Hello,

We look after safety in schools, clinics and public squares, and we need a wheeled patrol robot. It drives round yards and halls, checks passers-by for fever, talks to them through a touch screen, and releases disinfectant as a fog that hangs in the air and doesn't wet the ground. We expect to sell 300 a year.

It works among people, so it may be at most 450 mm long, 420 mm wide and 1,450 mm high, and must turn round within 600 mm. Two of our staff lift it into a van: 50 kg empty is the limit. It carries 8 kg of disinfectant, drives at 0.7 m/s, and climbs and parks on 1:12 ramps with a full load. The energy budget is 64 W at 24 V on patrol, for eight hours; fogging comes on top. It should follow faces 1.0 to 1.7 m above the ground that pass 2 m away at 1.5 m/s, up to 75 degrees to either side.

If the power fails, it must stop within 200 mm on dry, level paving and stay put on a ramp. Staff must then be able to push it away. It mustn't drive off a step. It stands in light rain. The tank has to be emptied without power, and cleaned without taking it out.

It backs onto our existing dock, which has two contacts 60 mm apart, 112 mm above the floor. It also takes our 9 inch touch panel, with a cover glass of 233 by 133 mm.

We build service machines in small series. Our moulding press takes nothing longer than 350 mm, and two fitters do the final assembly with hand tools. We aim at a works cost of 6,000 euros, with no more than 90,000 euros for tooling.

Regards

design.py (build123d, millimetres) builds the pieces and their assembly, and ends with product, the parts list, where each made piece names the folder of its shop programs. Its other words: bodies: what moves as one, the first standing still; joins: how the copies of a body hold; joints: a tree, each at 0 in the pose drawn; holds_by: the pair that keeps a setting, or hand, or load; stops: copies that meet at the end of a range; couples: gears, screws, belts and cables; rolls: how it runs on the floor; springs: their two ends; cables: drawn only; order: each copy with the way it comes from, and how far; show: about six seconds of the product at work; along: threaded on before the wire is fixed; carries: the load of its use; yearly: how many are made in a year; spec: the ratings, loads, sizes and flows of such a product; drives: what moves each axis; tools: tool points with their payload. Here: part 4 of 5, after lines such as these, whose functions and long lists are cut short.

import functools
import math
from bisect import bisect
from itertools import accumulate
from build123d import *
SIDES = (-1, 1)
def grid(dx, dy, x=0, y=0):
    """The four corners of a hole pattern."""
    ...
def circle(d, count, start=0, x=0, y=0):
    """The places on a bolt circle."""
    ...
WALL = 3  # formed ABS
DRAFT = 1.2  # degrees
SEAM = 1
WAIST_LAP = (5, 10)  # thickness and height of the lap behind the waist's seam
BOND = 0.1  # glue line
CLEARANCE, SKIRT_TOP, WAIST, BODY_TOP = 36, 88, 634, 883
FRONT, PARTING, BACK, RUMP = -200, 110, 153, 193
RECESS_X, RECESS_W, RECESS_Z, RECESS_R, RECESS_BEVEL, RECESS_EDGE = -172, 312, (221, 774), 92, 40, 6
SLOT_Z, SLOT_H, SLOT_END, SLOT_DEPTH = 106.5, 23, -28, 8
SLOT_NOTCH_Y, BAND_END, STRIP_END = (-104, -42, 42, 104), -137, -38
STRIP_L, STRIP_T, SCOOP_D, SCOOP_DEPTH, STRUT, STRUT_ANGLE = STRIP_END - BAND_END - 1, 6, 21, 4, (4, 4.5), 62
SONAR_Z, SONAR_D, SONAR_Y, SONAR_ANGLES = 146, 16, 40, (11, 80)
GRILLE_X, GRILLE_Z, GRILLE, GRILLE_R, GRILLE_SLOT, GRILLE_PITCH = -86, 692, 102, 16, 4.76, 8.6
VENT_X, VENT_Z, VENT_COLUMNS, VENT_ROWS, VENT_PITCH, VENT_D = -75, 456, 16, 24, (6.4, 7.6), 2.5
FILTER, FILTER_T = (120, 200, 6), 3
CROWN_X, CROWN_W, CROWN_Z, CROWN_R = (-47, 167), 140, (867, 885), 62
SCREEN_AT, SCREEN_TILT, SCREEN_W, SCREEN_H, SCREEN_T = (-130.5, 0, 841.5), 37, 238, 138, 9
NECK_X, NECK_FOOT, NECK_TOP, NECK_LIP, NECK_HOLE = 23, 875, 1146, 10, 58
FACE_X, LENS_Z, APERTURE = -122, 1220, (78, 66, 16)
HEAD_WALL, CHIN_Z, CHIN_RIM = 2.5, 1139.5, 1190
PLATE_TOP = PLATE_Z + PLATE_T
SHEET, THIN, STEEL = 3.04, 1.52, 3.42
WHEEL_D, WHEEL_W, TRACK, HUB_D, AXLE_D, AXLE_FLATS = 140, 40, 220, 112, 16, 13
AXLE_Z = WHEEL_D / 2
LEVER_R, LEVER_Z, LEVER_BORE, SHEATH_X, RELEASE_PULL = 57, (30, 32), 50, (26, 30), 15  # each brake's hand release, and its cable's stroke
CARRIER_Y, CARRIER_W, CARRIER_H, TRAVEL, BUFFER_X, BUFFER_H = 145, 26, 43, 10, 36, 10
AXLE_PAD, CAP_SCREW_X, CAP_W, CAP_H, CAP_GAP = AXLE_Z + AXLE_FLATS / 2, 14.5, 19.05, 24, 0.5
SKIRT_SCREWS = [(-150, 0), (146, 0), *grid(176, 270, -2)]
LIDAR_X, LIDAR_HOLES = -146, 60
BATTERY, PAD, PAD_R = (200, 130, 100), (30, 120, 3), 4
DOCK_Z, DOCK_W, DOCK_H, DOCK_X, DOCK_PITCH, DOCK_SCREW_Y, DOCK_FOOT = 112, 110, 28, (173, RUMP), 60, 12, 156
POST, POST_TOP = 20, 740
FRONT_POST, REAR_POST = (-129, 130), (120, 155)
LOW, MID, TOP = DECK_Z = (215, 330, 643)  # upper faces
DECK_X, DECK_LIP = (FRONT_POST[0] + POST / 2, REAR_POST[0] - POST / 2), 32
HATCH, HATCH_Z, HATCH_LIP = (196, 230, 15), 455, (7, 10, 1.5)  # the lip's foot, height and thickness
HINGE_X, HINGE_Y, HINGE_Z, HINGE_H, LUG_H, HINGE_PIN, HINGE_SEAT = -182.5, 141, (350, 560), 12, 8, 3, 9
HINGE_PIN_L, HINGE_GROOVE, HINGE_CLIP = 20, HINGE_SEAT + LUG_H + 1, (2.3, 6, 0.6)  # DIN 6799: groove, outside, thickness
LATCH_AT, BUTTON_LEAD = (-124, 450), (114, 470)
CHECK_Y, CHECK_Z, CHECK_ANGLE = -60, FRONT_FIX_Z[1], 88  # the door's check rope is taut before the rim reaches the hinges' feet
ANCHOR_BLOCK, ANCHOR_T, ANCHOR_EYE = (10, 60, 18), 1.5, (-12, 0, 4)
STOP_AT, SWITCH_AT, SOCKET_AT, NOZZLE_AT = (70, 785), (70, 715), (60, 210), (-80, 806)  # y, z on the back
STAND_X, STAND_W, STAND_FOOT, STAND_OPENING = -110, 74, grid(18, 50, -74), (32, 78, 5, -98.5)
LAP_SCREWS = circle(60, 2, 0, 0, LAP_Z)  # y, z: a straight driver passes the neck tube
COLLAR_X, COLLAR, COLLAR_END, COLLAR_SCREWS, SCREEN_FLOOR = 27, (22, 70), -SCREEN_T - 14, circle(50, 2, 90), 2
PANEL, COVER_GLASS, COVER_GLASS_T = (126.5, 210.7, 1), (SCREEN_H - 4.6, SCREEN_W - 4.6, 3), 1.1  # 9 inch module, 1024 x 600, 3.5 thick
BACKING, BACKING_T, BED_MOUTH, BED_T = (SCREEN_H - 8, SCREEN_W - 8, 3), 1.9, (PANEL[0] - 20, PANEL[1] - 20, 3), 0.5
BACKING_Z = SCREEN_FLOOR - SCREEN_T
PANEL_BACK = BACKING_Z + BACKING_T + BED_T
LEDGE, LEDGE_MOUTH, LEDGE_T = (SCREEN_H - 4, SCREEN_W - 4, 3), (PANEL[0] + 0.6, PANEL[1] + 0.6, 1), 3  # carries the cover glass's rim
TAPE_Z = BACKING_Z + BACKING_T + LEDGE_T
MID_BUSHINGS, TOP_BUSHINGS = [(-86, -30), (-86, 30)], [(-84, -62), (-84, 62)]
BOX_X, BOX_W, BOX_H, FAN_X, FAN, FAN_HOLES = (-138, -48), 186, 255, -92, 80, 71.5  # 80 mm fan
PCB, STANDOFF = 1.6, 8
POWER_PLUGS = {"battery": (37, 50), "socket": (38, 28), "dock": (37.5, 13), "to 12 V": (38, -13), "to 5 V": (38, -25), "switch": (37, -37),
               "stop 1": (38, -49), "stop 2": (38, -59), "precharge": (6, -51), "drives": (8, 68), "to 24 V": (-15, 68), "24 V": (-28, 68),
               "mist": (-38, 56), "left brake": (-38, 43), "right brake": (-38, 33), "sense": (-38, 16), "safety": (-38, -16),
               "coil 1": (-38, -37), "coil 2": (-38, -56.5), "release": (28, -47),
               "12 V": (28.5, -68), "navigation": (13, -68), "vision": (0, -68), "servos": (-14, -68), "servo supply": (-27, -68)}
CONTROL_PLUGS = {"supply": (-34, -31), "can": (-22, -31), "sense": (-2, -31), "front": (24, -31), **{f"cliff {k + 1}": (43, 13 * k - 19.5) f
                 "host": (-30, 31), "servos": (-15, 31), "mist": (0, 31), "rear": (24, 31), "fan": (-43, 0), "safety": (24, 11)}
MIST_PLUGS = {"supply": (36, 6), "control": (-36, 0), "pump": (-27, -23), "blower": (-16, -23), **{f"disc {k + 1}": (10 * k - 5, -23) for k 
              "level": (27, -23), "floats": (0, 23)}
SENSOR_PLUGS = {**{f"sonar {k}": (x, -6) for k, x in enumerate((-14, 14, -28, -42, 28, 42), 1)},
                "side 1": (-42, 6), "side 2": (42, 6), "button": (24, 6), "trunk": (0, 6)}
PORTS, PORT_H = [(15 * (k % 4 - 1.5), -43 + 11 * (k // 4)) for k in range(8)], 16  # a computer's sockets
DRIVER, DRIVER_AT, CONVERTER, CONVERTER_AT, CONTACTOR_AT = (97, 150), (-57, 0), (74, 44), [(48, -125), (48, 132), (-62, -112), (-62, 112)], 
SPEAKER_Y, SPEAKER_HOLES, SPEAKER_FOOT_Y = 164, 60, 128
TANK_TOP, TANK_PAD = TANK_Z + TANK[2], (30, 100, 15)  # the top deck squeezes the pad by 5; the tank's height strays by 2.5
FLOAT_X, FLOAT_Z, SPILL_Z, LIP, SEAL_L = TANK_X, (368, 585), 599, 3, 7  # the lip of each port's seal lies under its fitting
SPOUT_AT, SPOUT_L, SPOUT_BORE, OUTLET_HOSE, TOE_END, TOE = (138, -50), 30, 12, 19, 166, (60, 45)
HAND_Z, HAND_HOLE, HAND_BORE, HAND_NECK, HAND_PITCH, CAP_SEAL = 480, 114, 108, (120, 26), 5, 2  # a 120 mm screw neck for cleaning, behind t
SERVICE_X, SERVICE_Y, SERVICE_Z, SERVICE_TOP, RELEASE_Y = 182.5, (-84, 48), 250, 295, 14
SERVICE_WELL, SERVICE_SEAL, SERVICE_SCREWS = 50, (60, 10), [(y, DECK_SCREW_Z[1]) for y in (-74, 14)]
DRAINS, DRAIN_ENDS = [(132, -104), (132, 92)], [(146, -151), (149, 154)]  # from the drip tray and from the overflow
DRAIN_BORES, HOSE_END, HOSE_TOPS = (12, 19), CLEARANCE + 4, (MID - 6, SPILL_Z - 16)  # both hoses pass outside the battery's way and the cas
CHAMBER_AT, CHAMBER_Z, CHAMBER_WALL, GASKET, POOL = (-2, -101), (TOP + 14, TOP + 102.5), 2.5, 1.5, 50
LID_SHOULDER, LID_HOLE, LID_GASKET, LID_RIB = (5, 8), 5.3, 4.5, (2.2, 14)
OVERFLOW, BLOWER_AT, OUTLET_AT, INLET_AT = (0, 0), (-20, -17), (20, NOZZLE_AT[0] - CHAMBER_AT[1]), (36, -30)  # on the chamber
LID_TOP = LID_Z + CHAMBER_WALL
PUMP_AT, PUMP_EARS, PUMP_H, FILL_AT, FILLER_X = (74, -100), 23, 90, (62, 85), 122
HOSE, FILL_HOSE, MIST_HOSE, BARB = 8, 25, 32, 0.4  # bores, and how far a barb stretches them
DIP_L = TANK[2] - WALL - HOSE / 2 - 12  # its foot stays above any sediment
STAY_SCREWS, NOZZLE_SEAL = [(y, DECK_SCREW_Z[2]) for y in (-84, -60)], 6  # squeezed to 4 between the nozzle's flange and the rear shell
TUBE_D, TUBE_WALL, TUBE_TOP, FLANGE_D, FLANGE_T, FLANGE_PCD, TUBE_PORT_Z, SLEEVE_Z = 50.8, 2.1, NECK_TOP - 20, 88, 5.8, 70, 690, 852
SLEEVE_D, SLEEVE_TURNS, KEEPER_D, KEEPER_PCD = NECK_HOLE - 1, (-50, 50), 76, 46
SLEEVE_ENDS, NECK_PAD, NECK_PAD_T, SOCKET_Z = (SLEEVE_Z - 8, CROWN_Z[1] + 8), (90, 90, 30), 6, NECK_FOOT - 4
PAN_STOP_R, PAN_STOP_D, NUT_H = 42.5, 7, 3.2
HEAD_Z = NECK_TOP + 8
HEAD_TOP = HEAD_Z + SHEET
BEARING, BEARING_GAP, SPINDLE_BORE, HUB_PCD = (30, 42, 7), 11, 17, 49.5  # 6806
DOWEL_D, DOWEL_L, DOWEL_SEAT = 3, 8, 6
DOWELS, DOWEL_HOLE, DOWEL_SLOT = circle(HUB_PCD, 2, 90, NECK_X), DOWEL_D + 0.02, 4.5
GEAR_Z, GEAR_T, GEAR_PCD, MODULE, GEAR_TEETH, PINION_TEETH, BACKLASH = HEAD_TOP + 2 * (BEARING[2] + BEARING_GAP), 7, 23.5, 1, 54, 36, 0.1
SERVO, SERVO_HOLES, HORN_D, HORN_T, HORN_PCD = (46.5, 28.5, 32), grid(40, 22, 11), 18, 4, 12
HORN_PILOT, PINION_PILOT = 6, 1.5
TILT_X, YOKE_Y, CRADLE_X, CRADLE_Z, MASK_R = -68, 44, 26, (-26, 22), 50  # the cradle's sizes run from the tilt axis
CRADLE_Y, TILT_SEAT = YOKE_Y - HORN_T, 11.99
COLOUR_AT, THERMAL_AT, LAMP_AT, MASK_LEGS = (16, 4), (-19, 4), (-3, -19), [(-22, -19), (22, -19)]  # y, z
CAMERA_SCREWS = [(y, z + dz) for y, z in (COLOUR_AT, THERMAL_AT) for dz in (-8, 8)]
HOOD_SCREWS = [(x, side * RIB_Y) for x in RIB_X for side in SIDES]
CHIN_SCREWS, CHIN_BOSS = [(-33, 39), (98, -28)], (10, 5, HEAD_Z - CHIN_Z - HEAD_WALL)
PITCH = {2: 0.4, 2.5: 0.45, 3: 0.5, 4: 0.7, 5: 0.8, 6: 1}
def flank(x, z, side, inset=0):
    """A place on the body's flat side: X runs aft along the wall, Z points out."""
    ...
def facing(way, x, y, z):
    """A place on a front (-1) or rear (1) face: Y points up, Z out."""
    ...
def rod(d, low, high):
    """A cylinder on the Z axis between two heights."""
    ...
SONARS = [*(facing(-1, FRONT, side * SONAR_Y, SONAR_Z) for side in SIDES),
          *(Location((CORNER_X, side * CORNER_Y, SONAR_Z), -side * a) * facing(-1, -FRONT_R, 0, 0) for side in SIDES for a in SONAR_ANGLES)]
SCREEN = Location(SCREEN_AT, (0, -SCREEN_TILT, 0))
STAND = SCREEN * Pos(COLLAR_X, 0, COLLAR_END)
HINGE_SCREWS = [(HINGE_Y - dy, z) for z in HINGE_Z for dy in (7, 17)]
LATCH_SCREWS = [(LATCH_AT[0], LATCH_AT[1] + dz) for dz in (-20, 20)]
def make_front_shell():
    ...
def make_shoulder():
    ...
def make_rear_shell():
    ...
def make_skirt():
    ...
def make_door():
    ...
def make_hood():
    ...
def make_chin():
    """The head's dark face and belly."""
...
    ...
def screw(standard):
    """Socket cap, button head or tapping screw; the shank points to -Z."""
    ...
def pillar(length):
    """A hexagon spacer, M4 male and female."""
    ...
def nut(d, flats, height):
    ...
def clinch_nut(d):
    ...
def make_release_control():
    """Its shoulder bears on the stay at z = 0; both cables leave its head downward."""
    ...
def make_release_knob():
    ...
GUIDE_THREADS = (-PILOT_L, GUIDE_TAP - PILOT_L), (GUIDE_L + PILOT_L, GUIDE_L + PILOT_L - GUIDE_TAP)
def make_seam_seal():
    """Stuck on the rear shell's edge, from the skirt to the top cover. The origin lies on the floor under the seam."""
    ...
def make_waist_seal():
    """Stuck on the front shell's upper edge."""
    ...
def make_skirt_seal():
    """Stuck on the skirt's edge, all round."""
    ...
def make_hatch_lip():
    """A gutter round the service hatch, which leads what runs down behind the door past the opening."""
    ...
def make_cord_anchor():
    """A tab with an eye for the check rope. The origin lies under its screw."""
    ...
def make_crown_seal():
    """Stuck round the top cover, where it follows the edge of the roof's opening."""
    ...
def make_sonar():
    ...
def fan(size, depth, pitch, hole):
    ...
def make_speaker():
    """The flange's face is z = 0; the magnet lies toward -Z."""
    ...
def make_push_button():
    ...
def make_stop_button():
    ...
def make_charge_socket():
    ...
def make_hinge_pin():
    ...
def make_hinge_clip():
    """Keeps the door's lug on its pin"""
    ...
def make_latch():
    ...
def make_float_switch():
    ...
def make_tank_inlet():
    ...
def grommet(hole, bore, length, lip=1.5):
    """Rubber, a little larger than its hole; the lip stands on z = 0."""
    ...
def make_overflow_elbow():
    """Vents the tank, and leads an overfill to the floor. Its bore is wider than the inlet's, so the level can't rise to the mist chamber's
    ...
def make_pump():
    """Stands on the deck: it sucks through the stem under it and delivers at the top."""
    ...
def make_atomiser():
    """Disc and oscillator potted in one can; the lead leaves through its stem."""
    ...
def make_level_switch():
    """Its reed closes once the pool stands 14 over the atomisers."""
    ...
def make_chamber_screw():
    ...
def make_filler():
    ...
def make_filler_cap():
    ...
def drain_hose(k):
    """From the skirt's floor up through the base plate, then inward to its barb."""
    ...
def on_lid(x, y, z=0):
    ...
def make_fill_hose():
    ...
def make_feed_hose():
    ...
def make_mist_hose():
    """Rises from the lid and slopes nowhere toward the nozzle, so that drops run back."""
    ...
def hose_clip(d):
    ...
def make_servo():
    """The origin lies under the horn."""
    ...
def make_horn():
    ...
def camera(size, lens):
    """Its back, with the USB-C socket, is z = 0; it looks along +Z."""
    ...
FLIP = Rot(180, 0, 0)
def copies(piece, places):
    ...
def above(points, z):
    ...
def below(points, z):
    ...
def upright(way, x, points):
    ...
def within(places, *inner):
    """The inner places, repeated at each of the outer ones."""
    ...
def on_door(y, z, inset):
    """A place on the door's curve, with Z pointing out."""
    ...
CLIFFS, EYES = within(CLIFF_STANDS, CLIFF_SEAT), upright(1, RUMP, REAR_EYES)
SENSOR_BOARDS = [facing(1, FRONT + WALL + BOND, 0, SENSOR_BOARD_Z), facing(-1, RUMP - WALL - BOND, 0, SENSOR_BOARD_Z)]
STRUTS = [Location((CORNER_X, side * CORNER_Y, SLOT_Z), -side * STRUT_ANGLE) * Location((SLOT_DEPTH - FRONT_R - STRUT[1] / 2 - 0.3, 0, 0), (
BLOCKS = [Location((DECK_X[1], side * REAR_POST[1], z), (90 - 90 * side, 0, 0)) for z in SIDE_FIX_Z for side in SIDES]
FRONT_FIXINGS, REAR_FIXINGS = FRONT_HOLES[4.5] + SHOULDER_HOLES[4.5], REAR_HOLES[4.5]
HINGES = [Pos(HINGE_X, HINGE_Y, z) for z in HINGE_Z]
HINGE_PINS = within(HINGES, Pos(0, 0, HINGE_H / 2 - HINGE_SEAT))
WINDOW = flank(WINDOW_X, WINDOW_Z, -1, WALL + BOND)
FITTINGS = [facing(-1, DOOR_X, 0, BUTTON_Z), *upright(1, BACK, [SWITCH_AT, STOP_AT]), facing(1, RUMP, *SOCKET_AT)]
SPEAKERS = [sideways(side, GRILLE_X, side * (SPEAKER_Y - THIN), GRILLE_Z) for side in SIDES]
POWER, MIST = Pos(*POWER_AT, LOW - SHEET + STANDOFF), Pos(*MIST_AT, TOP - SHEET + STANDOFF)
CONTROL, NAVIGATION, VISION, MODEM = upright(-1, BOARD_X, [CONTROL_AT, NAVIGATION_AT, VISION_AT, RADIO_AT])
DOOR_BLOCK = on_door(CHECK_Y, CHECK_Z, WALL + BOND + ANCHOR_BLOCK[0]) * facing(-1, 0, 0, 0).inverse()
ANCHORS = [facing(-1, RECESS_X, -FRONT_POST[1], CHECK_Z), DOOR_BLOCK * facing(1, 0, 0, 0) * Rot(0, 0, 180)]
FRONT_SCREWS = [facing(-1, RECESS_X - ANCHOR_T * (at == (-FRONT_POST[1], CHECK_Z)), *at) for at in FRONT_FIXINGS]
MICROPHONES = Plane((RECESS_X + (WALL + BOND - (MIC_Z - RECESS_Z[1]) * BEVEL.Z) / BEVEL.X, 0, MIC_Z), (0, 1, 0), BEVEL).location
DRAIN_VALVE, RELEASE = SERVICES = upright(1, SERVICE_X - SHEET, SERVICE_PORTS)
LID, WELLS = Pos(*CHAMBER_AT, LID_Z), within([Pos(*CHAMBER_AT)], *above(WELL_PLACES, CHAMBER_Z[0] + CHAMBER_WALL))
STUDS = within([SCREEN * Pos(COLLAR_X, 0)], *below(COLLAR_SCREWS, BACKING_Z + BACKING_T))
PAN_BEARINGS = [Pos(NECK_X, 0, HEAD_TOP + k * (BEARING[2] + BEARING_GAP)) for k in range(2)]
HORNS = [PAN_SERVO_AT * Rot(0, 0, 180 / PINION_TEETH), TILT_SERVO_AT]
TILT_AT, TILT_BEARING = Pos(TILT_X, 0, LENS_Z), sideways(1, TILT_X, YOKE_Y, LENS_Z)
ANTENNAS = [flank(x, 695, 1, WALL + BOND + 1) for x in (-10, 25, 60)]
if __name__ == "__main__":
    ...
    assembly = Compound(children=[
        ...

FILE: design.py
        *copies(hose_clip(OUTLET_HOSE + 4), [Pos(*SPOUT_AT, z) for z in (SERVICE_Z + 25, MID - 13)]),  # Outlet clip
        RELEASE * make_release_control(),  # Release control-1
        RELEASE * make_release_knob(),  # Release knob-1
        *copies(sleeve(SERVICE_SEAL[0], SERVICE_WELL, 0, SERVICE_SEAL[1]), within(SERVICES, Pos(0, 0, 1))),  # Service seal
        SPILL_PORT * make_overflow_elbow(),  # Overflow elbow-1
        *copies(make_float_switch(), FLOAT_PORTS),  # Float switch
        *copies(grommet(16, 11.5, SEAL_L, LIP), TANK_PORTS[16]),  # Small tank seal
        *copies(grommet(25, 19.3, SEAL_L, LIP), TANK_PORTS[25]),  # Large tank seal
        FILL_PORT * make_tank_inlet(),  # Tank inlet-1
        Location() * drain_hose(0),  # Drain hose-1
        Location() * drain_hose(1),  # Overflow hose-1
        Pos(*CHAMBER_AT, TOP) * make_mist_chamber(),  # Mist chamber-1
        *copies(make_atomiser(), within(WELLS[1:], Pos(0, 0, 0.8 * GASKET))),  # Atomiser
        WELLS[0] * Pos(0, 0, 0.8 * GASKET) * make_level_switch(),  # Level switch-1
        *copies(sleeve(20, 12, 0, GASKET), WELLS),  # Atomiser seal
        *copies(nut(12, 15, 4), within(WELLS, Pos(0, 0, -CHAMBER_WALL) * FLIP)),  # Atomiser nut
        Pos(*CHAMBER_AT, CHAMBER_Z[1]) * make_chamber_gasket(),  # Chamber gasket-1
        LID * make_chamber_lid(),  # Chamber lid-1
        *copies(pillar(CHAMBER_Z[1] - CHAMBER_WALL - TOP), above(CHAMBER_FEET, TOP)),  # Chamber pillar
        *copies(make_chamber_screw(), above(CHAMBER_FEET, LID_TOP)),  # Chamber screw
        Pos(*on_lid(*BLOWER_AT)) * fan(40, 10, 32, 3.4),  # Blower-1
        *copies(screw("TAPPING 2.9x16"), within([LID], *above(BLOWER_SCREWS, CHAMBER_WALL + 10))),  # Blower screw
        Pos(*PUMP_AT, TOP) * make_pump(),  # Pump-1
        Pos(*PUMP_AT, TANK_TOP - DIP_L) * make_dip_tube(),  # Dip tube-1
        *copies(screw("ISO7380 4x8"), above(PUMP_SCREWS, TOP + 3)),  # Pump screw
        Location() * make_feed_hose(),  # Feed hose-1
        Location() * make_mist_hose(),  # Mist hose-1
        Location() * make_fill_hose(),  # Fill hose-1
        Pos(*DRAINS[0], HOSE_TOPS[0] - 7) * hose_clip(DRAIN_BORES[0] + 4),  # Drain clip-1
        Pos(*DRAINS[1], HOSE_TOPS[1] - 9) * hose_clip(DRAIN_BORES[1] + 4),  # Overflow clip-1
        *copies(hose_clip(HOSE + 4), [Pos(*PUMP_AT, TOP + PUMP_H + 10), Pos(*on_lid(*INLET_AT, 10)) * FLIP]),  # Small clip
        *copies(hose_clip(FILL_HOSE + 6), [Pos(*FILL_AT, TOP + 12), Pos(FILLER_X, 0, CROWN_Z[1] - 38)]),  # Fill clip
        *copies(hose_clip(MIST_HOSE + 4), [Pos(*on_lid(*OUTLET_AT, 14)), facing(1, DECK_X[1] - 11, *NOZZLE_AT)]),  # Mist clip
        facing(-1, BACK + 3, *NOZZLE_AT) * make_nozzle(),  # Nozzle-1
        facing(-1, BACK - WALL + 1, *NOZZLE_AT) * sleeve(46, 36, 0, NOZZLE_SEAL),  # Nozzle seal-1
        facing(1, DECK_X[1], 0, 0) * make_nozzle_stay(),  # Nozzle stay-1
        *copies(screw("ISO7380 4x10"), upright(1, DECK_X[1] + SHEET, STAY_SCREWS)),  # Stay screw
        Pos(FILLER_X, 0, CROWN_Z[1]) * make_filler(),  # Filler-1
        Pos(FILLER_X, 0, CROWN_Z[1]) * make_filler_cap(),  # Filler cap-1

        *copies(make_speaker_baffle(), [Location((GRILLE_X, side * SPEAKER_Y, TOP), 90 + 90 * side) for side in SIDES]),  # Speaker baffle
        *copies(make_speaker(), SPEAKERS),  # Speaker
        *copies(screw("ISO7380 3x6"), within(SPEAKERS, *above(grid(SPEAKER_HOLES, SPEAKER_HOLES), THIN))),  # Speaker screw
        *copies(screw("ISO7380 4x8"), above(SPEAKER_FEET, TOP + THIN)),  # Baffle screw
        Pos(0, 0, TOP) * make_screen_bracket(),  # Screen bracket-1
        *copies(screw("ISO7380 4x8"), above(STAND_FOOT, TOP + SHEET)),  # Bracket screw
        SCREEN * make_screen_housing(),  # Screen housing-1
        SCREEN * Pos(0, 0, BACKING_Z) * make_screen_backing(),  # Screen backing-1
        *copies(rod(4, 0, 25), STUDS),  # Screen stud
        SCREEN * Pos(COLLAR_X, 0, -SCREEN_T) * FLIP * make_collar_seal(),  # Collar seal-1
        Location() * make_screen_foot(),  # Screen foot-1
        *copies(nut(4, 7, NUT_H), within([STAND], *below(COLLAR_SCREWS, -SHEET))),  # Stud nut
        SCREEN * Pos(0, 0, PANEL_BACK - BED_T) * make_screen_bed(),  # Screen bed-1
        SCREEN * Pos(0, 0, TAPE_Z - LEDGE_T) * make_screen_ledge(),  # Screen ledge-1
        SCREEN * Pos(0, 0, TAPE_Z) * make_glass_tape(),  # Glass tape-1
        SCREEN * stack([slab(*PANEL, PANEL_BACK, -COVER_GLASS_T), slab(*COVER_GLASS, -COVER_GLASS_T, 0)]),  # Screen-1
        SCREEN * stack([slab(7, 22, 2.5, -7, 0, SCREEN_H / 2 + 3.5)], rods(3, [(SCREEN_H / 2 + 3.5, 0)], -0.6, 0)),  # Screen camera-1
        *copies(screw("ISO7380 4x10"), upright(1, STAND_X + SHEET / 2, LAP_SCREWS)),  # Stand screw

        Location() * make_skirt(),  # Skirt-1
        Location() * make_front_shell(),  # Front shell-1
        Location() * make_shoulder(),  # Shoulder-1
        Location() * make_rear_shell(),  # Rear shell-1
        Location() * make_top_cover(),  # Top cover-1
        Location() * make_crown_seal(),  # Crown seal-1
        *copies(make_seam_seal(), [Location((PARTING, 0, 0), turn) for turn in (180, 0)]),  # Seam seal
        Pos(0, 0, WAIST - WAIST_LAP[1] / 2 - SEAM / 2) * make_waist_lap(),  # Waist lap-1
        Pos(0, 0, WAIST) * make_waist_seal(),  # Waist seal-1
        Pos(0, 0, SKIRT_TOP) * make_skirt_seal(),  # Skirt seal-1
        facing(-1, RECESS_X - BOND, 0, HATCH_Z) * make_hatch_lip(),  # Hatch lip-1
        Location() * make_door(),  # Door-1
        *copies(pillar(30), upright(-1, FRONT_POST[0] - POST / 2, FRONT_FIXINGS)),  # Front pillar
        *copies(pillar(80), upright(1, DECK_X[1], REAR_FIXINGS[:2])),  # Long pillar
        *copies(pillar(40), upright(1, DECK_X[1], REAR_FIXINGS[2:])),  # Rear pillar
        *copies(screw("ISO7380 4x10"), FRONT_SCREWS + upright(1, RUMP, REAR_FIXINGS[:2])
                + upright(1, BACK, REAR_FIXINGS[2:]) + below(SKIRT_SCREWS, CLEARANCE)),  # Cover screw
        *copies(make_shell_block(), BLOCKS),  # Shell block
        *copies(sleeve(5, 4, -8, 0), within(BLOCKS, facing(1, 0, 0, 0)) + above(CHIN_SCREWS, HEAD_Z) + below(HOOD_SCREWS, HEAD_TOP) + ANCHORS[1:]),  # Insert
        *copies(screw("ISO4762 4x30"), within(BLOCKS, facing(1, POST, 0, 0))),  # Block screw
        *copies(make_slot_ledge(), [Pos(0, 0, SLOT_Z - SLOT_H / 2 - WALL), Pos(0, 0, SLOT_Z + SLOT_H / 2)]),  # Slot ledge
        Pos(0, 0, SLOT_Z) * make_lidar_band(),  # Lidar band-1
        *copies(make_slot_strip(), [flank(BAND_END + 0.5, SLOT_Z, side, SLOT_DEPTH + WALL) for side in SIDES]),  # Slot strip
        *copies(make_slot_strut(), STRUTS),  # Slot strut
        *copies(slab(24, SLOT_H, 1, 0, STRIP_T), [flank(STRIP_END + 12, SLOT_Z, side, SLOT_DEPTH + WALL) for side in SIDES]),  # Side sensor
        *copies(make_sonar(), SONARS + EYES[:2]),  # Sonar
        EYES[2] * stack([rod(SONAR_D + 2, 0, 1), rod(SONAR_D - 0.1, -16, 0)]),  # Beacon receiver-1
        WINDOW * make_window_frame(),  # Window frame-1
        WINDOW * make_window_pane(),  # Window pane-1
        *copies(screw("TAPPING 2.2x6.5"), within([WINDOW], *above(WINDOW_SCREWS, 1.5))),  # Window screw

        *copies(make_filter(), [flank(VENT_X, VENT_Z, side, WALL + BOND + FILTER_T) for side in SIDES]),  # Filter
        *copies(make_hinge_foot(), HINGES),  # Hinge foot
        *copies(make_door_lug(), within(HINGES, Pos(0, 0, (HINGE_H + LUG_H) / 2))),  # Door lug
        *copies(make_hinge_pin(), HINGE_PINS),  # Hinge pin
        *copies(make_hinge_clip(), within(HINGE_PINS, Pos(0, 0, HINGE_GROOVE))),  # Hinge clip
        *copies(screw("TAPPING 2.9x16"), upright(1, RECESS_X + WALL, HINGE_SCREWS)),  # Hinge screw
        facing(-1, RECESS_X, *LATCH_AT) * make_latch(),  # Latch-1
        *copies(screw("ISO7380 3x8"), upright(1, RECESS_X + WALL, LATCH_SCREWS)),  # Latch screw
        on_door(*LATCH_AT, WALL + BOND) * rod(16, -1, 0),  # Strike-1
        DOOR_BLOCK * make_anchor_block(),  # Anchor block-1
        *copies(make_cord_anchor(), ANCHORS),  # Cord anchor
        ANCHORS[1] * Pos(0, 0, ANCHOR_T) * screw("ISO7380 4x10"),  # Anchor screw-1
        FITTINGS[0] * make_push_button(),  # Push button-1
        facing(-1, RECESS_X, *BUTTON_LEAD) * grommet(7, 2, WALL + 1),  # Button grommet-1
        FITTINGS[1] * make_push_button(),  # Power switch-1
        FITTINGS[2] * make_stop_button(),  # Stop button-1
        FITTINGS[3] * make_charge_socket(),  # Charge socket-1
        *copies(nut(22, 25, 3), within(FITTINGS, Pos(0, 0, -WALL - 0.15) * FLIP) + within(SERVICES, Pos(0, 0, SHEET))),  # Panel nut
        MICROPHONES * slab(104, 8, 2, 0, 3),  # Microphones-1
        *copies(slab(18, 80, 2, 0, 1), ANTENNAS),  # Antenna

        Pos(NECK_X, 0, TOP) * make_neck_flange(),  # Neck flange-1
        TUBE_AT * make_neck_tube(),  # Neck tube-1
        *copies(clinch_nut(5), below(FLANGE_SCREWS, TOP - SHEET)),  # Clinch nut
        *copies(screw("ISO4762 5x12"), above(FLANGE_SCREWS, TOP + FLANGE_T)),  # Flange screw
        *copies(screw("TAPPING 3.5x9.5"), SLEEVE_SCREWS),  # Sleeve screw
        SPINDLE_AT * make_spindle(),  # Spindle-1
        *copies(screw("ISO7380 4x10"), SPINDLE_SCREWS),  # Spindle screw
        Pos(NECK_X, 0, SOCKET_Z) * make_neck_pad(),  # Neck pad-1
        Pos(NECK_X, 0, 0) * make_neck_cover(),  # Neck cover-1
        Pos(NECK_X, 0, NECK_TOP) * make_neck_keeper(),  # Neck keeper-1
        *copies(screw("ISO7380 3x8"), above(circle(KEEPER_PCD, 3, 0, NECK_X), NECK_TOP + SHEET)),  # Keeper screw
        Pos(0, 0, HEAD_Z) * make_head_plate(),  # Head plate-1
        Pos(NECK_X - PAN_STOP_R, 0, HEAD_Z - NUT_H) * FLIP * screw("ISO4762 4x10"),  # Stop screw-1
        *copies(nut(4, 7, NUT_H), [Pos(NECK_X - PAN_STOP_R, 0, z) for z in (HEAD_Z - NUT_H, HEAD_TOP)]),  # Stop nut
        Pos(NECK_X, 0, HEAD_TOP) * make_pan_hub(),  # Pan hub-1
        *copies(screw("ISO7380 3x10"), below(circle(HUB_PCD, 4, 45, NECK_X), HEAD_Z)),  # Hub screw
        *copies(rod(DOWEL_D, 0, DOWEL_L), above(DOWELS, HEAD_Z)),  # Hub dowel
        *copies(sleeve(35.9, BEARING[0], 0, BEARING[2]), PAN_BEARINGS),  # Pan bearing inner
        *copies(sleeve(BEARING[1], 36, 0, BEARING[2]), PAN_BEARINGS),  # Pan bearing outer
        *copies(make_inner_spacer(), within(PAN_BEARINGS, Pos(0, 0, BEARING[2]))),  # Inner spacer
        PAN_BEARINGS[0] * Pos(0, 0, BEARING[2]) * make_outer_spacer(),  # Outer spacer-1
        Pos(NECK_X, 0, GEAR_Z) * make_pan_gear(),  # Pan gear-1
        *copies(screw("ISO4762 3x12"), above(circle(GEAR_PCD, 3, 0, NECK_X), GEAR_Z + GEAR_T)),  # Gear screw
        *copies(make_servo(), [PAN_SERVO_AT, TILT_SERVO_AT]),  # Servo
        *copies(make_horn(), HORNS),  # Servo horn
        *copies(screw("ISO4762 2.5x35"), within([PAN_SERVO_AT], *above(SERVO_HOLES, 0)) + within([TILT_SERVO_AT], *below(SERVO_HOLES, -SERVO[2]))),  # Servo screw
        HORNS[0] * Pos(0, 0, HORN_T - PINION_PILOT) * make_pinion(),  # Pinion-1
        *copies(screw("ISO4762 2.5x10"), within(HORNS[:1], *above(circle(HORN_PCD, 4), HORN_T + GEAR_T))),  # Pinion screw
        TILT_AT * make_cradle(),  # Cradle-1
        *copies(screw("ISO4762 2.5x6"), within(HORNS[1:], *above(circle(HORN_PCD, 4), HORN_T + SHEET))),  # Horn screw
        TILT_BEARING * stack([rod(12, -3.2, 0), rod(13.6, 0, 0.8)], [rod(10.2, -4, 1)]),  # Tilt bearing outer-1
        TILT_BEARING * sleeve(10.1, 6, -3.2, 0.8),  # Tilt bearing inner-1
        TILT_BEARING * stack([rod(9.5, 1, 5), rod(6, -HORN_T, 1), rod(5, -HORN_T - 7, -HORN_T)], [hexagon(3, 2.5, 5)]),  # Tilt axle-1
        sideways(-1, TILT_X, CRADLE_Y - SHEET, LENS_Z) * nut(5, 8, 2.5),  # Axle nut-1
        facing(-1, TILT_X + CRADLE_X - SHEET, COLOUR_AT[0], LENS_Z + COLOUR_AT[1]) * camera(32, 28),  # Colour camera-1
        facing(-1, TILT_X + CRADLE_X - SHEET, THERMAL_AT[0], LENS_Z + THERMAL_AT[1]) * camera(26, 20),  # Thermal camera-1
        *copies(screw("ISO7380 3x8"), within([TILT_AT], *upright(1, CRADLE_X, CAMERA_SCREWS))),  # Camera screw
        TILT_AT * facing(1, CRADLE_X, *LAMP_AT) * grommet(7, 5, SHEET),  # Lead grommet-1
        TILT_AT * make_lens_mask(),  # Lens mask-1
        *copies(screw("TAPPING 2.9x9.5"), within([TILT_AT], *upright(1, CRADLE_X, MASK_LEGS))),  # Mask screw
        facing(-1, TILT_X - 32, LAMP_AT[0], LENS_Z + LAMP_AT[1]) * rod(10, 0, 11.5),  # Lamp-1
        Location() * make_chin(),  # Chin-1
        *copies(make_chin_spacer(), above(HOOD_SCREWS + CHIN_SCREWS, CHIN_Z + HEAD_WALL)),  # Chin spacer
        *copies(screw("ISO7380 4x10"), above(CHIN_SCREWS, HEAD_TOP)),  # Chin screw
        *copies(make_face_shroud(), within([TILT_AT * Rot(0, -1.5 * DRAFT, 0)], FLIP, Pos())),  # Face shroud
        Location() * make_hood(),  # Hood-1
        Location() * make_front_rib(),  # Front rib-1
        Location() * make_rear_rib(),  # Rear rib-1
        *copies(screw("ISO7380 4x25"), below(HOOD_SCREWS, CHIN_Z)),  # Hood screw
    ])


# ================================================================ Parts list
WHITE, DARK, BLACK, ALLOY = "#f1f3f8 paint", "#1d1e22 paint", "black plastic", "aluminium"
SHEET_AL, BAR_AL, MILD = "aluminium 5052-H32", "aluminium 6061-T6", "mild steel S235"
MADE = {
    ("ABS", WHITE): ["Skirt", "Front shell", "Shoulder", "Rear shell", "Door", "Hood"],
    ("ABS", DARK): ["Chin"],
    ("ABS", "#f1f3f8 plastic"): ["Top cover", "Screen housing", "Slot ledge", "Slot strip", "Slot strut", "Shell block", "Door lug", "Drip tray", "Nozzle",
                                 "Screen ledge", "Waist lap", "Anchor block"],
    ("ABS", "#8d949c plastic"): ["Window frame"],
    ("HDPE", "#f1f3f8 plastic"): ["Neck cover", "Tank"],
    ("PP", "white plastic"): ["Mist chamber", "Chamber lid"],
    ("ABS", BLACK): ["Lens mask", "Face shroud", "Chin spacer"],
    ("ABS", "light grey plastic"): ["Front rib", "Rear rib"],
    ("acrylic", "clear"): ["Window pane", "Sight glass", "Box cover"],
    ("acrylic", "#17181b plastic"): ["Lidar band"],
    ("FR4", "green plastic"): ["Power board", "Control board", "Mist board", "Sensor board"],
    ("PVC", "grey plastic"): ["Dip tube"],
    ("acetal (POM)", BLACK): ["Spring seat", "Dock block"],
    ("acetal (POM)", "white plastic"): ["Hinge foot"],
    ("foam", "dark grey foam"): ["Pad", "Tank pad", "Screen bed", "Collar seal", "Neck pad", "Glass tape", "Chamber gasket"],
    ("foam", "grey foam"): ["Filter"],
    (MILD, "black paint"): ["Base plate", "Spring bridge", "Battery tray", "Battery strap"],
    (MILD, "zinc steel"): ["Wheel carrier", "Axle cap"],
    ("spring steel", "blackened steel"): ["Spring"],
    ("brass C360", "brass"): ["Dock contact", "Pinion"],
    ("aluminium 6063-T6", ALLOY): ["Front post", "Rear post"],
    (SHEET_AL, ALLOY): ["Lower deck", "Middle deck", "Top deck", "Dry box", "Dock bracket", "Cliff bracket", "Nozzle stay",
                        "Screen bracket", "Screen foot", "Screen backing", "Neck keeper", "Service stay"],
    (SHEET_AL, "black paint"): ["Speaker baffle", "Head plate", "Cradle"],
    (BAR_AL, ALLOY): ["Neck tube", "Neck flange", "Spindle", "Pan hub", "Inner spacer", "Outer spacer", "Pan gear"],
}
# Machine screws go in with medium threadlocker, or with a nylon patch where they pass through plastic.
STANDARD = {
    "ISO7380 M5x8": ["Caster screw"], "ISO4762 M6x25": ["Rod screw", "Bridge screw"], "ISO4762 M5x12": ["Deck screw", "Flange screw"],
    "ISO4762 M5x20": ["Post screw"], "ISO4762 M5x35": ["Cap screw"],
    "ISO7380 M4x8": ["Battery screw", "Dock foot screw", "Cliff foot screw", "Unit screw", "Pump screw", "Bracket screw", "Box screw", "Baffle screw"],
    "ISO7380 M4x10": ["Box cover screw", "Stand screw", "Stay screw", "Chin screw", "Cover screw", "Spindle screw", "Service screw", "Anchor screw"],
    "ISO4762 M4x10": ["Stop screw"],
    "ISO7380 M4x12": ["Dock screw", "Seat screw"], "ISO7380 M4x25": ["Hood screw"], "ISO4762 M4x30": ["Block screw"],
    "ISO7380 M3x6": ["Cliff screw", "Board screw", "Speaker screw"], "ISO7380 M3x8": ["Latch screw", "Keeper screw", "Camera screw"],
    "ISO7380 M3x10": ["Hub screw"], "ISO7380 M3x16": ["Lidar screw"], "ISO4762 M3x12": ["Gear screw"],
    "ISO4762 M2.5x6": ["Horn screw"], "ISO4762 M2.5x10": ["Pinion screw"], "ISO4762 M2.5x35": ["Servo screw"],
    "TAPPING 2.2x6.5": ["Window screw"], "TAPPING 2.9x9.5": ["Mask screw"], "TAPPING 2.9x16": ["Hinge screw", "Blower screw"],
    "TAPPING 3.5x9.5": ["Sleeve screw"], "TAPPING 4.8x13": ["Fan screw"], "DIN6799 2.3": ["Hinge clip"],
    "ISO4032 M5": ["Contact nut"], "ISO4035 M5": ["Axle nut"], "ISO4032 M4": ["Pillar nut", "Stop nut", "Stud nut"], "ISO2338 3x8": ["Hub dowel"],
    "STANDOFF M3x8": ["Standoff"], "CLINCH M5": ["Clinch nut"], "CLINCH M4": ["Deck nut"], "INSERT M4x8": ["Insert"], "STUD M4x25": ["Screen stud"],
}
HUB_MOTOR = "brushless hub motor 24 V 150 W with 140 mm solid tyre, spring-applied brake 3.2 N m with hand release, two 6802 bearings, Hall sensors and 1024-line encoder"
CASTER = "swivel plate caster 60 mm, 25 kg"
BUS_SERVO = "bus servo 12 V, 212:1, 3 N m stall, 12-bit absolute encoder"
FILLER = "flush deck filler 25 mm with vented screw cap"
INSPECTION_PORT = "spin-weld inspection port 120 mm with screw cap and EPDM seal"
PULL_CONTROL = "latching pull control 22 mm for two Bowden cables, 15 mm stroke, with signal switch"


def bought(name, grams, finish=BLACK, material="ABS", threads=()):
    return {"bought": name, "grams": grams, "finish": finish, "material": material, **({"threads": list(threads)} if threads else {})}


def thread(d, start, end, places=((0, 0),), male=False, pitch=None):
    return [{"male": male, "d": d, "pitch": pitch or PITCH[d], "from": [x, y, start], "to": [x, y, end]} for x, y in places]


def spacer(length):
    return bought(f"hexagon spacer M4 x {length}, male and female", round(length * 0.33), "zinc steel", "steel",
                  thread(4, 0, -6, male=True) + thread(4, length, length - 10))


def rubber(name, grams):
    return bought(name, grams, "black rubber", "rubber EPDM")


def tubing(bore, wall, grams):
    return bought(f"silicone hose {bore} x {bore + 2 * wall}", grams, "#cfe0e8 plastic", "silicone")


M22 = thread(22, 0, -10, male=True, pitch=1)
BOUGHT = {
    "Hub stator": bought(HUB_MOTOR, 950, "steel", "steel"), "Hub bearing": bought(HUB_MOTOR, 8, "steel", "steel"),
    "Hub rotor": bought(HUB_MOTOR, 1150, "dark grey paint", ALLOY), "Tyre": bought(HUB_MOTOR, 260, "black rubber", "rubber"),
    "Hub brake": bought(HUB_MOTOR, 390, "zinc steel", "steel"), "Brake lining": bought(HUB_MOTOR, 10, "dark grey plastic", "bakelite"),
    "Brake lever": bought(HUB_MOTOR, 30, "zinc steel", "steel"),
    "Release control": bought(PULL_CONTROL, 70, material="PA6", threads=thread(22, 0, 7, male=True, pitch=1)),
    "Release knob": bought(PULL_CONTROL, 12, "yellow plastic", "acetal (POM)"),
    "Caster plate": bought(CASTER, 90, "zinc steel", "steel"), "Caster fork": bought(CASTER, 70, "zinc steel", "steel"),
    "Caster wheel": bought(CASTER, 60, "#4a4f57 plastic", "PA6"),
    "Guide rod": bought("hardened and ground linear shaft 12 h6 x 83, chrome plated, both ends stepped and tapped M6", 67, "chrome", "steel",
                        [t for ends in GUIDE_THREADS for t in thread(6, *ends)]),
    "Rod washer": bought("hardened washer DIN 6340 6.4 x 17 x 3", 4.6, "blackened steel", "steel"),
    "Guide bush": bought("linear ball bushing LM12LUU, 12 x 21 x 57, sealed", 80, "steel", "steel"),
    "Bush ring": {**bought("retaining ring DIN 471 21 x 1.2", 1.5, "blackened steel", "spring steel"), "flexible": True},
    **{f"{end} buffer": bought("rubber buffer 15 x 10 with M5 stud", 4, "black rubber", "rubber", thread(5, 0, -5, male=True)) for end in ("Rebound", "Bump")},
    "Skirt pillar": spacer(35), "Front pillar": spacer(30), "Rear pillar": spacer(40), "Tank stop": spacer(40),
    "Chamber pillar": spacer(100), "Long pillar": spacer(80), "Box pillar": spacer(85),
    "Lidar": bought("scanning lidar 5 V 2 W, 25 m", 190, threads=thread(3, 0, 8, grid(LIDAR_HOLES, LIDAR_HOLES))),
    "Cliff sensor": bought("time-of-flight cliff sensor 5 V 0.1 W, 100 Hz, switch output", 6), "Side sensor": bought("infrared side range sensor 5 V 0.1 W", 3),
    "Sonar": bought("sealed ultrasonic sensor 16 mm, 5 V 0.1 W, RS485", 8, "#e6e9ee plastic"),
    "Beacon receiver": bought("infrared dock beacon sensor 16 mm, 5 V 0.05 W", 5),
    "Battery": bought("lithium-ion battery 25.9 V 28 Ah with protection board and thermistor", 4500, "#27508f plastic", "PVC"),
    "Motor driver": bought("dual brushless servo driver 24 V (20 to 36 V), 2 x 15 A peak, CAN", 480, "black paint", ALLOY),
    "Converter 12 V": bought("DC converter 24 V to 12 V, 10 A", 160, ALLOY, ALLOY),
    "Converter 5 V": bought("DC converter 24 V to 5 V, 5 A", 150, ALLOY, ALLOY),
    "Converter 24 V": bought("DC converter, buck-boost, 18 to 36 V in, 24 V out, 5 A", 160, ALLOY, ALLOY),
    "Servo converter": bought("DC converter 24 V to 12 V, 10 A", 160, ALLOY, ALLOY),
    "Contactor": bought("safety contactor, 12 V coil, two poles 40 A, one auxiliary contact and one mirror contact", 90),
    "Navigation computer": bought("navigation computer 12 V 12 W with heat sink and inertial unit", 220, "dark grey paint", ALLOY),
    "Vision computer": bought("vision and interface computer 12 V 12 W with heat sink and audio amplifier", 220, "dark grey paint", ALLOY),
    "Radio": bought("4G and Wi-Fi radio module 5 V 2 W", 25, "green plastic"), "Antenna": bought("self-adhesive flexible antenna", 2),
    "Fan": bought("fan 80 x 25, 5 V 1 W", 80),
    "Cable grommet": rubber("push-in cable grommet 24 mm", 2), "Neck grommet": rubber("push-in cable grommet 22 mm", 2),
    "Lead grommet": rubber("push-in cable grommet 7 mm", 0.2),
    "Seam seal": bought("self-adhesive closed-cell foam strip 2.5 x 1.5", 1, "grey foam", "foam"),
    **{name: bought("self-adhesive closed-cell foam strip 2.5 x 1.5", 1, "white foam", "foam") for name in ("Waist seal", "Skirt seal")},
    "Service seal": bought("self-adhesive closed-cell foam ring 50 x 60 x 10", 1.5, "grey foam", "foam"),
    "Hatch lip": rubber("self-adhesive gutter profile 7 x 10, EPDM", 28), "Button grommet": rubber("sealing grommet 7 mm for a 2 mm lead", 0.3),
    "Tray grommet": rubber("pipe grommet 19 x 24", 2),
    "Crown seal": bought("self-adhesive closed-cell foam strip 6 x 3.2", 2, "white foam", "foam"),
    "Nozzle seal": bought("self-adhesive closed-cell foam ring 36 x 46 x 6", 1, "grey foam", "foam"),
    "Speaker": bought("speaker 4 ohm 3 W", 160, "black paint", "steel", threads=thread(3, 0, -5, grid(SPEAKER_HOLES, SPEAKER_HOLES))),
    "Microphones": bought("four-microphone MEMS strip 5 V 0.5 W, with splash membranes, on foam tape", 5),
    "Screen": bought("touch screen 9 inch with bonded cover glass, LVDS and USB on one 24 mm plug, 12 V 4 W", 280, "#0c0c0e paint", "glass"),
    "Screen camera": bought("camera module 5 V 0.5 W", 3),
    "Push button": bought("flush push button 22 mm, 24 V 5 A", 18, "#e6e9ee plastic", threads=M22),
    "Power switch": bought("latching push switch 22 mm, 36 V 10 A", 18, "#e6e9ee plastic", threads=M22),
    "Stop button": bought("emergency stop switch 22 mm, latching, two NC contacts, 24 V 3 A", 45, "red plastic", threads=M22),
    "Charge socket": bought("charging socket 22 mm, 30 V 10 A, with inhibit pin", 25, threads=M22),
    "Panel nut": bought("panel nut M22 x 1", 2, material="PA6", threads=thread(22, 0, 3, pitch=1)),
    "Latch": bought("magnetic push latch", 10, "white plastic", threads=thread(3, 0, 5, circle(40, 2, 90))),
    "Strike": bought("self-adhesive strike disc 16 mm", 2, "zinc steel", "steel"),
    "Hinge pin": bought("hardened pivot pin 3 x 20 with a groove for an E-clip", 1, "steel", "steel"),
    "Cord anchor": bought("eye tab M4 of a 1.5 mm stainless wire rope lanyard, 1.2 kN", 4, "stainless steel", "stainless steel 304"),
    "Overflow elbow": bought("barbed tank elbow 20 to 19 mm", 14, "white plastic", "PP"),
    "Glass elbow": bought("push-in sight glass elbow 16 mm with seals", 20, "white plastic", "PP"),
    "Float switch": bought("side-entry float switch 20 mm, 24 V 0.5 A", 18, "white plastic", "PP"),
    "Level switch": bought("upright float switch M12, 24 V 0.5 A", 12, "white plastic", "PP", thread(12, -2, -9, male=True, pitch=1)),
    "Drain valve": bought("valved quick coupling, panel mount elbow, 12 mm bore, 19 mm barb", 40, "grey plastic", "PP", thread(22, 0, 10, male=True, pitch=1)),
    "Tank neck": bought(INSPECTION_PORT, 60, "white plastic", "HDPE", thread(HAND_NECK[0], HAND_NECK[1], 4, male=True, pitch=HAND_PITCH)),
    "Tank cap": bought(INSPECTION_PORT, 60, "white plastic", "PP", thread(HAND_NECK[0], -18, 1, pitch=HAND_PITCH)),
    "Cap seal": rubber(INSPECTION_PORT, 5),
    "Chamber screw": bought("shoulder screw 5 x 8, M4 x 8", 4, "stainless steel", "stainless steel 304",
                            thread(4, -LID_SHOULDER[1], -LID_SHOULDER[1] - 8, male=True)),
    "Small tank seal": rubber("tank grommet 12 x 16", 2), "Large tank seal": rubber("tank grommet 20 x 25", 3),
    "Tank inlet": bought("tank spigot 20 to 25 mm", 9, "white plastic", "PP"),
    "Tray drain": bought("drain spigot 12 mm", 2, "white plastic"),
    "Pump": bought("self-priming diaphragm pump 24 V 4 W, 0.5 L/min", 110, material="PP"),
    "Atomiser": bought("ultrasonic atomiser 36 x 25, 24 V 15 W, 1.7 MHz, with oscillator", 65, "stainless steel", "stainless steel 316",
                       thread(12, -2, -9, male=True, pitch=1)),
    "Atomiser seal": bought("sealing washer 12 x 20 x 1.5, FKM", 1, "black rubber", "rubber FKM"),
    "Atomiser nut": bought("lock nut M12 x 1", 1, material="PA6", threads=thread(12, 0, 4, pitch=1)),
    "Blower": bought("sealed fan 40 x 10, 24 V 1.5 W", 18),
    "Filler": bought(FILLER, 22, "#f1f3f8 plastic", threads=thread(30, 1.5, -12, pitch=2)),
    "Filler cap": bought(FILLER, 8, "#f1f3f8 plastic", threads=thread(30, 1.5, -12, male=True, pitch=2)),
    "Drain hose": tubing(DRAIN_BORES[0], 2, 30), "Overflow hose": tubing(DRAIN_BORES[1], 2, 84), "Feed hose": tubing(HOSE, 2, 9),
    "Outlet hose": tubing(OUTLET_HOSE, 2, 9),
    "Fill hose": bought("wire-reinforced convoluted silicone hose 25 x 31 with plain cuffs, bend radius 40", 75, "#cfe0e8 plastic", "silicone"),
    "Mist hose": bought("silicone elbow hose 32 x 36, 90 degrees", 45, "#cfe0e8 plastic", "silicone"),
    "Small clip": bought("ear hose clip 12 mm", 3, "stainless steel", "stainless steel 304"),
    "Drain clip": bought("ear hose clip 16 mm", 3, "stainless steel", "stainless steel 304"),
    **{name: bought("ear hose clip 23 mm", 5, "stainless steel", "stainless steel 304") for name in ("Overflow clip", "Outlet clip")},
    "Fill clip": bought("ear hose clip 31 mm", 6, "stainless steel", "stainless steel 304"),
    "Mist clip": bought("ear hose clip 36 mm", 7, "stainless steel", "stainless steel 304"),
    "Pan bearing inner": bought("ball bearing 6806-2RS, 30 x 42 x 7", 11, "steel", "steel"),
    "Pan bearing outer": bought("ball bearing 6806-2RS, 30 x 42 x 7", 14, "steel", "steel"),
    "Tilt bearing inner": bought("flanged ball bearing MF126, 6 x 12 x 4", 1, "steel", "steel"),
    "Tilt bearing outer": bought("flanged ball bearing MF126, 6 x 12 x 4", 1, "steel", "steel"),
    "Tilt axle": bought("shoulder screw 6 x 5, M5 x 7", 4, "steel", "steel", thread(5, -HORN_T, -HORN_T - 7, male=True)),
    "Servo": bought(BUS_SERVO, 78), "Servo horn": bought(BUS_SERVO, 4, ALLOY, ALLOY, thread(2.5, HORN_T, 0.1, circle(HORN_PCD, 4))),
    "Colour camera": bought("colour camera 5 V 2 W, USB", 85, "#24272e paint", ALLOY, thread(3, 0, 7, circle(16, 2, 90))),
    "Thermal camera": bought("thermal camera core 5 V 1 W with germanium lens", 55, "#33353d paint", ALLOY, thread(3, 0, 7, circle(16, 2, 90))),
    "Lamp": bought("LED fill lamp 10 mm, 5 V 0.3 W", 3, "#f5f0dc plastic", "PC"),
}


def some(name, first, last=None):
    """Copies 1 to first, or first to last."""
    return [f"{name}-{k}" for k in (range(first, last + 1) if last else range(1, first + 1))]


def joined(how, host, *guests):
    return [[guest, host, how] for guest in guests]


def paired(how, guests, hosts):
    return [[guest, host, how] for guest, host in zip(guests, hosts)]


# ================================================================ Harness
def cable(d, *route, colour="black"):
    """A lead along a route of corners, which it rounds. A name in the route is the body that carries the corners after it."""
    body, points = "chassis", []
    for item in route:
        if isinstance(item, str):
            body = item
        else:
            points.append((body, Vector(item)))
    through = []
    for k, ((first, a), (second, b)) in enumerate(zip(points, points[1:])):
        start, end, way = k > 0, k < len(points) - 2, (b - a).normalized()
        turn = min(5 * d + 2, (b - a).length / max(start + end, 1))
        for owner, p in ((first, a + way * turn * start), (second, b - way * turn * end)):
            if not through or (p - Vector(through[-1][1])).length > 1:
                through.append([owner, [round(v, 2) for v in p], [round(v, 3) for v in way]])
    return {"d": d, "finish": f"{colour} rubber", "through": through}


def plug(place, at, lift, z=PCB):
    """A socket on a board, and the point above it where its lead turns."""
    return [(place * Pos(*at, z + h)).position for h in (0, lift)]


def power(name, lift):
    return plug(POWER, POWER_PLUGS[name], lift)


def control(name, lift=30):
    return plug(CONTROL, CONTROL_PLUGS[name], lift)


def mist(name, lift=30):
    return plug(MIST, MIST_PLUGS[name], lift)


def sensors(k, name, lift=22):
    return plug(SENSOR_BOARDS[k], SENSOR_PLUGS[name], lift)


def port(computer, k, lift=30):
    return plug(computer, PORTS[k], lift, PORT_H - 1)


def converter(k, way, lift):
    """A converter's inlet (1) or outlet (-1)."""
    return plug(Pos(*CONVERTER_AT[k], LOW), (14 * way, 0), lift, 26)


def contactor(k, pole, way, lift):
    """The inlet (-1) or outlet (1) of a contactor's pole 1 or 2."""
    return plug(Pos(*CONTACTOR_AT[k - 1], LOW), (24 - 16 * pole, 8 * way), lift, 42)


def release_run(side, hand):
    """A Bowden cable from the release knob to one brake's lever, outside the battery's way: its sheath, and the wire in it."""
    y, z, start = side * (TRACK - sum(LEVER_Z)) / 2, AXLE_Z + LEVER_R, RELEASE_Y + 4 * side
    collar = SERVICE_X - SHEET - 15 - RELEASE_PULL
    sheath = cable(5, (collar - 7, start, SERVICE_Z - 12), (collar - 7, start, 208), (140, y, 198), (112, y, 140), f"{hand} carrier", (70, y, z), (SHEATH_X[1], y, z))
    wire = [["knob", [collar, start, SERVICE_Z], [-1, 0, 0]], *sheath["through"], [f"{hand} lever", [4, y, z], [-1, 0, 0]]]
    return [sheath, {"d": 1.5, "finish": "stainless steel", "through": wire}]


def wheel_run(side, carrier, x):
    """Out of the hollow axle and up outside the carrier, in a bow that takes up its travel."""
    y = side * 172
    return [carrier, (x / 2, side * (CARRIER_Y + CAP_W / 2 + 1), AXLE_Z), (x, y, AXLE_Z), (x, y, 100), "chassis", (x + 40, y, 145), (x + 2, y, 195), (x + 2, y, LOW + 20)]


def riser(at, k, low, high):
    """The k-th place in a bundle that passes through a grommet."""
    x, y = circle(11, 7, 0, *at)[k]
    return [(x, y, low), (x, y, high)]


def into_box(side, k):
    return riser(MID_BUSHINGS[side], k, MID - 52, MID + 16)


def out_of_box(side, k, high=TUBE_PORT_Z):
    return riser(TOP_BUSHINGS[side], k, MID + BOX_H - 14, high)


def sensor_run(k):
    """Up the front of the frame and into the dry box."""
    return [(DECK_X[0] - 9, 50 + 4 * k, 170), (DECK_X[0] - 9, 50 + 4 * k, 262), *into_box(1, k)]


def neck_run(k):
    """From the dry box up the neck tube and out of the spindle."""
    dx, dy = circle(8, 4, 45)[k]
    return [*out_of_box(1, k), (-45, 4 * (k - 1.5), TUBE_PORT_Z), (NECK_X + dx, dy, TUBE_PORT_Z), (NECK_X + dx, dy, GEAR_Z + 20), "head", (NECK_X + dx, dy, GEAR_Z + 62)]


def rear_run(k, start, end):
    """Behind the decks, along the right rear post."""
    return [(DECK_X[1] + 10 + 6 * (k % 3), 116 + 7 * (k // 3), z) for z in (start, end)]


def check_rope():
    """Stainless wire rope that hangs in a loop behind the shut door. 100 N on the open door's edge pulls it with 190 N."""
    fixed, moving = ((at * Pos(ANCHOR_EYE)).position for at in ANCHORS)
    taut = (moving.rotate(Axis((HINGE_X, HINGE_Y, 0), (0, 0, -1)), CHECK_ANGLE) - fixed).length
    clear, lead = Vector(RECESS_X - HATCH_LIP[1] - 4, fixed.Y + 8, CHECK_Z), moving + (0, 8, 0)
    drop = Vector(0, 0, (taut - (clear - fixed).length - (lead - clear).length - 8) / 2)
    return {**cable(1.5, fixed, clear, clear - drop, "door", lead - drop, lead, moving), "finish": "stainless steel"}


CRADLE_BACK = TILT_X + CRADLE_X - SHEET

# Rails, all fused on the power board:
#   battery, 21 to 29.4 V: 30 A fuse -> pole 1 of both contactors in series -> motor driver (2 x 15 A peak);
#     8 A fuse -> pole 2 of both -> 24 V converter and servo converter; 5 A fuse -> power switch -> 12 V and 5 V converters;
#     7 A fuse and 30 A diodes on cooling copper <- charging socket and dock (two diodes in series), from a 29.4 V 4 A charger.
#   24 V, 5 A, regulated: mist board (2.3 A); 1 A fuse -> both brakes (0.3 A each to lift, pulsed down to a third to hold).
#   12 V for the servos, 10 A: 5 A fuse -> pan and tilt (4.6 A stalled).
#   12 V, 10 A: 5 A fuse -> computers and screen; 1 A fuse -> both stop channels and their coils.
#   5 V, 5 A: control board (2 A fuse there), sensors and fan. Leads on 4 to 8 A fuses are 0.75 mm2, in plugs rated above their fuse;
#     each rail has a kind of plug of its own on the power board.
# Stop: each contact of the button feeds the coil of one contactor, on a two-core lead of its own, and the controller reads both. Each coil holds itself by its
#   auxiliary contact. When either drops, wheels, servos, mist and brakes lose their supply, and the brakes close.
#   A reset at the door's button is taken only while both mirror contacts are closed and the drive rail reads dead. Then the first contactor pulls in,
#   the driver's capacitors charge through 22 ohms, and the second follows.
#   The charger's plug (inhibit pin) and the pulled release knob each drop both coils without the controller, which reads them too.
# Pulled out, the release knob lifts both brakes by cable and latches, so that the robot can be pushed without any power.
# Hub motors with their Hall sensors and encoders: motor driver, CAN from the control board. Brakes: power board. Servos: one bus up the neck.
# Cliff sensors and fan: control board. Sonars, side sensors, beacon receiver and door button: their shell's sensor board, and one lead with a service loop from it.
# Lidar, radio: navigation computer. Cameras, screen, sound: vision computer. Pump, blower, atomisers and float switches: mist board.
# The chamber's level switch lies in the gate lead of the atomisers' transistor, so that they can't run dry.
# The small camera shares the screen's lead. Leads end on the boards, where their sockets stand
CABLES = [
    cable(7, (BATTERY[0] / 2, 34, 160), (130, 34, 160), (130, 34, 262), *power("battery", 40)[::-1], colour="red"),
    *(cable(3, (DOCK_X[1] - 28, side * DOCK_PITCH / 2, DOCK_Z), (146, side * DOCK_PITCH / 2, DOCK_Z), (128, 1.5 * side - 8, 246), *power("dock", 24)[::-1]) for side in SIDES),
    cable(3, (BATTERY[0] / 2, -45, 160), (DOCK_FOOT, -45, 160), (*DOCK_FOOT_SCREWS[0], 130), (*DOCK_FOOT_SCREWS[0], PLATE_TOP + SHEET + 2), colour="green"),
    cable(5, (RUMP - 24, *SOCKET_AT), (150, *SOCKET_AT), (150, 56, 130), (120, 56, 130), (120, 56, 274), *power("socket", 52)[::-1]),
    cable(6, *power("drives", 60), *contactor(1, 1, -1, 24)[::-1], colour="red"),
    cable(6, *contactor(1, 1, 1, 34), *contactor(2, 1, -1, 34)[::-1], colour="red"),
    cable(6, *contactor(2, 1, 1, 44), (-22, 50, LOW + 86), (-22, 50, LOW + 31), colour="red"),
    *(cable(3, *power("precharge", 62 + 10 * k), *contactor(k, 1, 1, 27 + 10 * k)[::-1]) for k in (1, 2)),
    *(cable(3, *power(f"coil {k}", 26 + 4 * k), (4 - 4 * k, -35, LOW + 36), (4 - 4 * k, 52 + 4 * k, LOW + 34), (x, 52 + 4 * k, LOW + 34), (x, y - 16, LOW + 34))
      for k, (x, y) in enumerate(CONTACTOR_AT, 1)),
    cable(4, *power("to 24 V", 54), *contactor(1, 2, -1, 18)[::-1], colour="red"),
    cable(4, *contactor(1, 2, 1, 20), *contactor(2, 2, -1, 20)[::-1], colour="red"),
    cable(4, *contactor(2, 2, 1, 28), (-44, 70, LOW + 50), *converter(2, 1, 24)[::-1], colour="red"),
    cable(4, *contactor(2, 2, 1, 16), *converter(3, 1, 32)[::-1], colour="red"),
    cable(4, *converter(3, -1, 18), (-50, -60, LOW + 44), *power("servo supply", 38)[::-1], colour="red"),
    cable(4, *converter(2, -1, 18), (-34, 30, LOW + 44), *power("24 V", 38)[::-1], colour="red"),
    cable(4, *power("mist", 68), (20, 108, LOW + 74), *rear_run(0, LOW + 74, TOP + 50), (40, 122, TOP + 50), *mist("supply", 42)[::-1], colour="red"),
    cable(4, *power("to 12 V", 46), *converter(0, 1, 26)[::-1], colour="red"),
    cable(4, *converter(0, -1, 18), *power("12 V", 37)[::-1], colour="red"),
    cable(4, *power("to 5 V", 84), *converter(1, 1, 64)[::-1], colour="red"),
    *(cable(3, (BACK - 40, STOP_AT[0], STOP_AT[1] + dz), (50, STOP_AT[0], STOP_AT[1] + dz), (50, 120, 760 + dz), *rear_run(run, 760 + dz, LOW + 66 + dz),
            (100, 112, LOW + 66 + dz), (100, -50, LOW + 68 + dz), *power(f"stop {k}", 61 + dz)[::-1], colour="yellow") for k, run, dz in ((1, 1, -3), (2, 3, 3))),
    cable(2, (SERVICE_X - SHEET - 42, RELEASE_Y, SERVICE_Z), (112, RELEASE_Y, SERVICE_Z), (112, -52, SERVICE_Z + 6), *power("release", 34)[::-1]),
    *(lead for side, hand in zip(SIDES, ("left", "right")) for lead in release_run(side, hand)),
    cable(3, (BACK - 18, *SWITCH_AT), (116, *SWITCH_AT), (104, 110, 730), (45, 125, 730), (45, 125, 708), *rear_run(2, 708, LOW + 55), (105, 112, LOW + 55),
          (105, -45, LOW + 60), *power("switch", 53)[::-1]),
    *(lead for side, hand in zip(SIDES, ("left", "right")) for lead in (
        cable(5, *wheel_run(side, f"{hand} carrier", 0), (-24, side * 105, LOW + 20), (-24, side * (DRIVER[1] / 2 - 11), LOW + 20)),
        cable(2, *wheel_run(side, f"{hand} carrier", 5), (7, side * 140, LOW + 20), (-12, side * 105, LOW + 44), *power(f"{hand} brake", 36)[::-1]))),
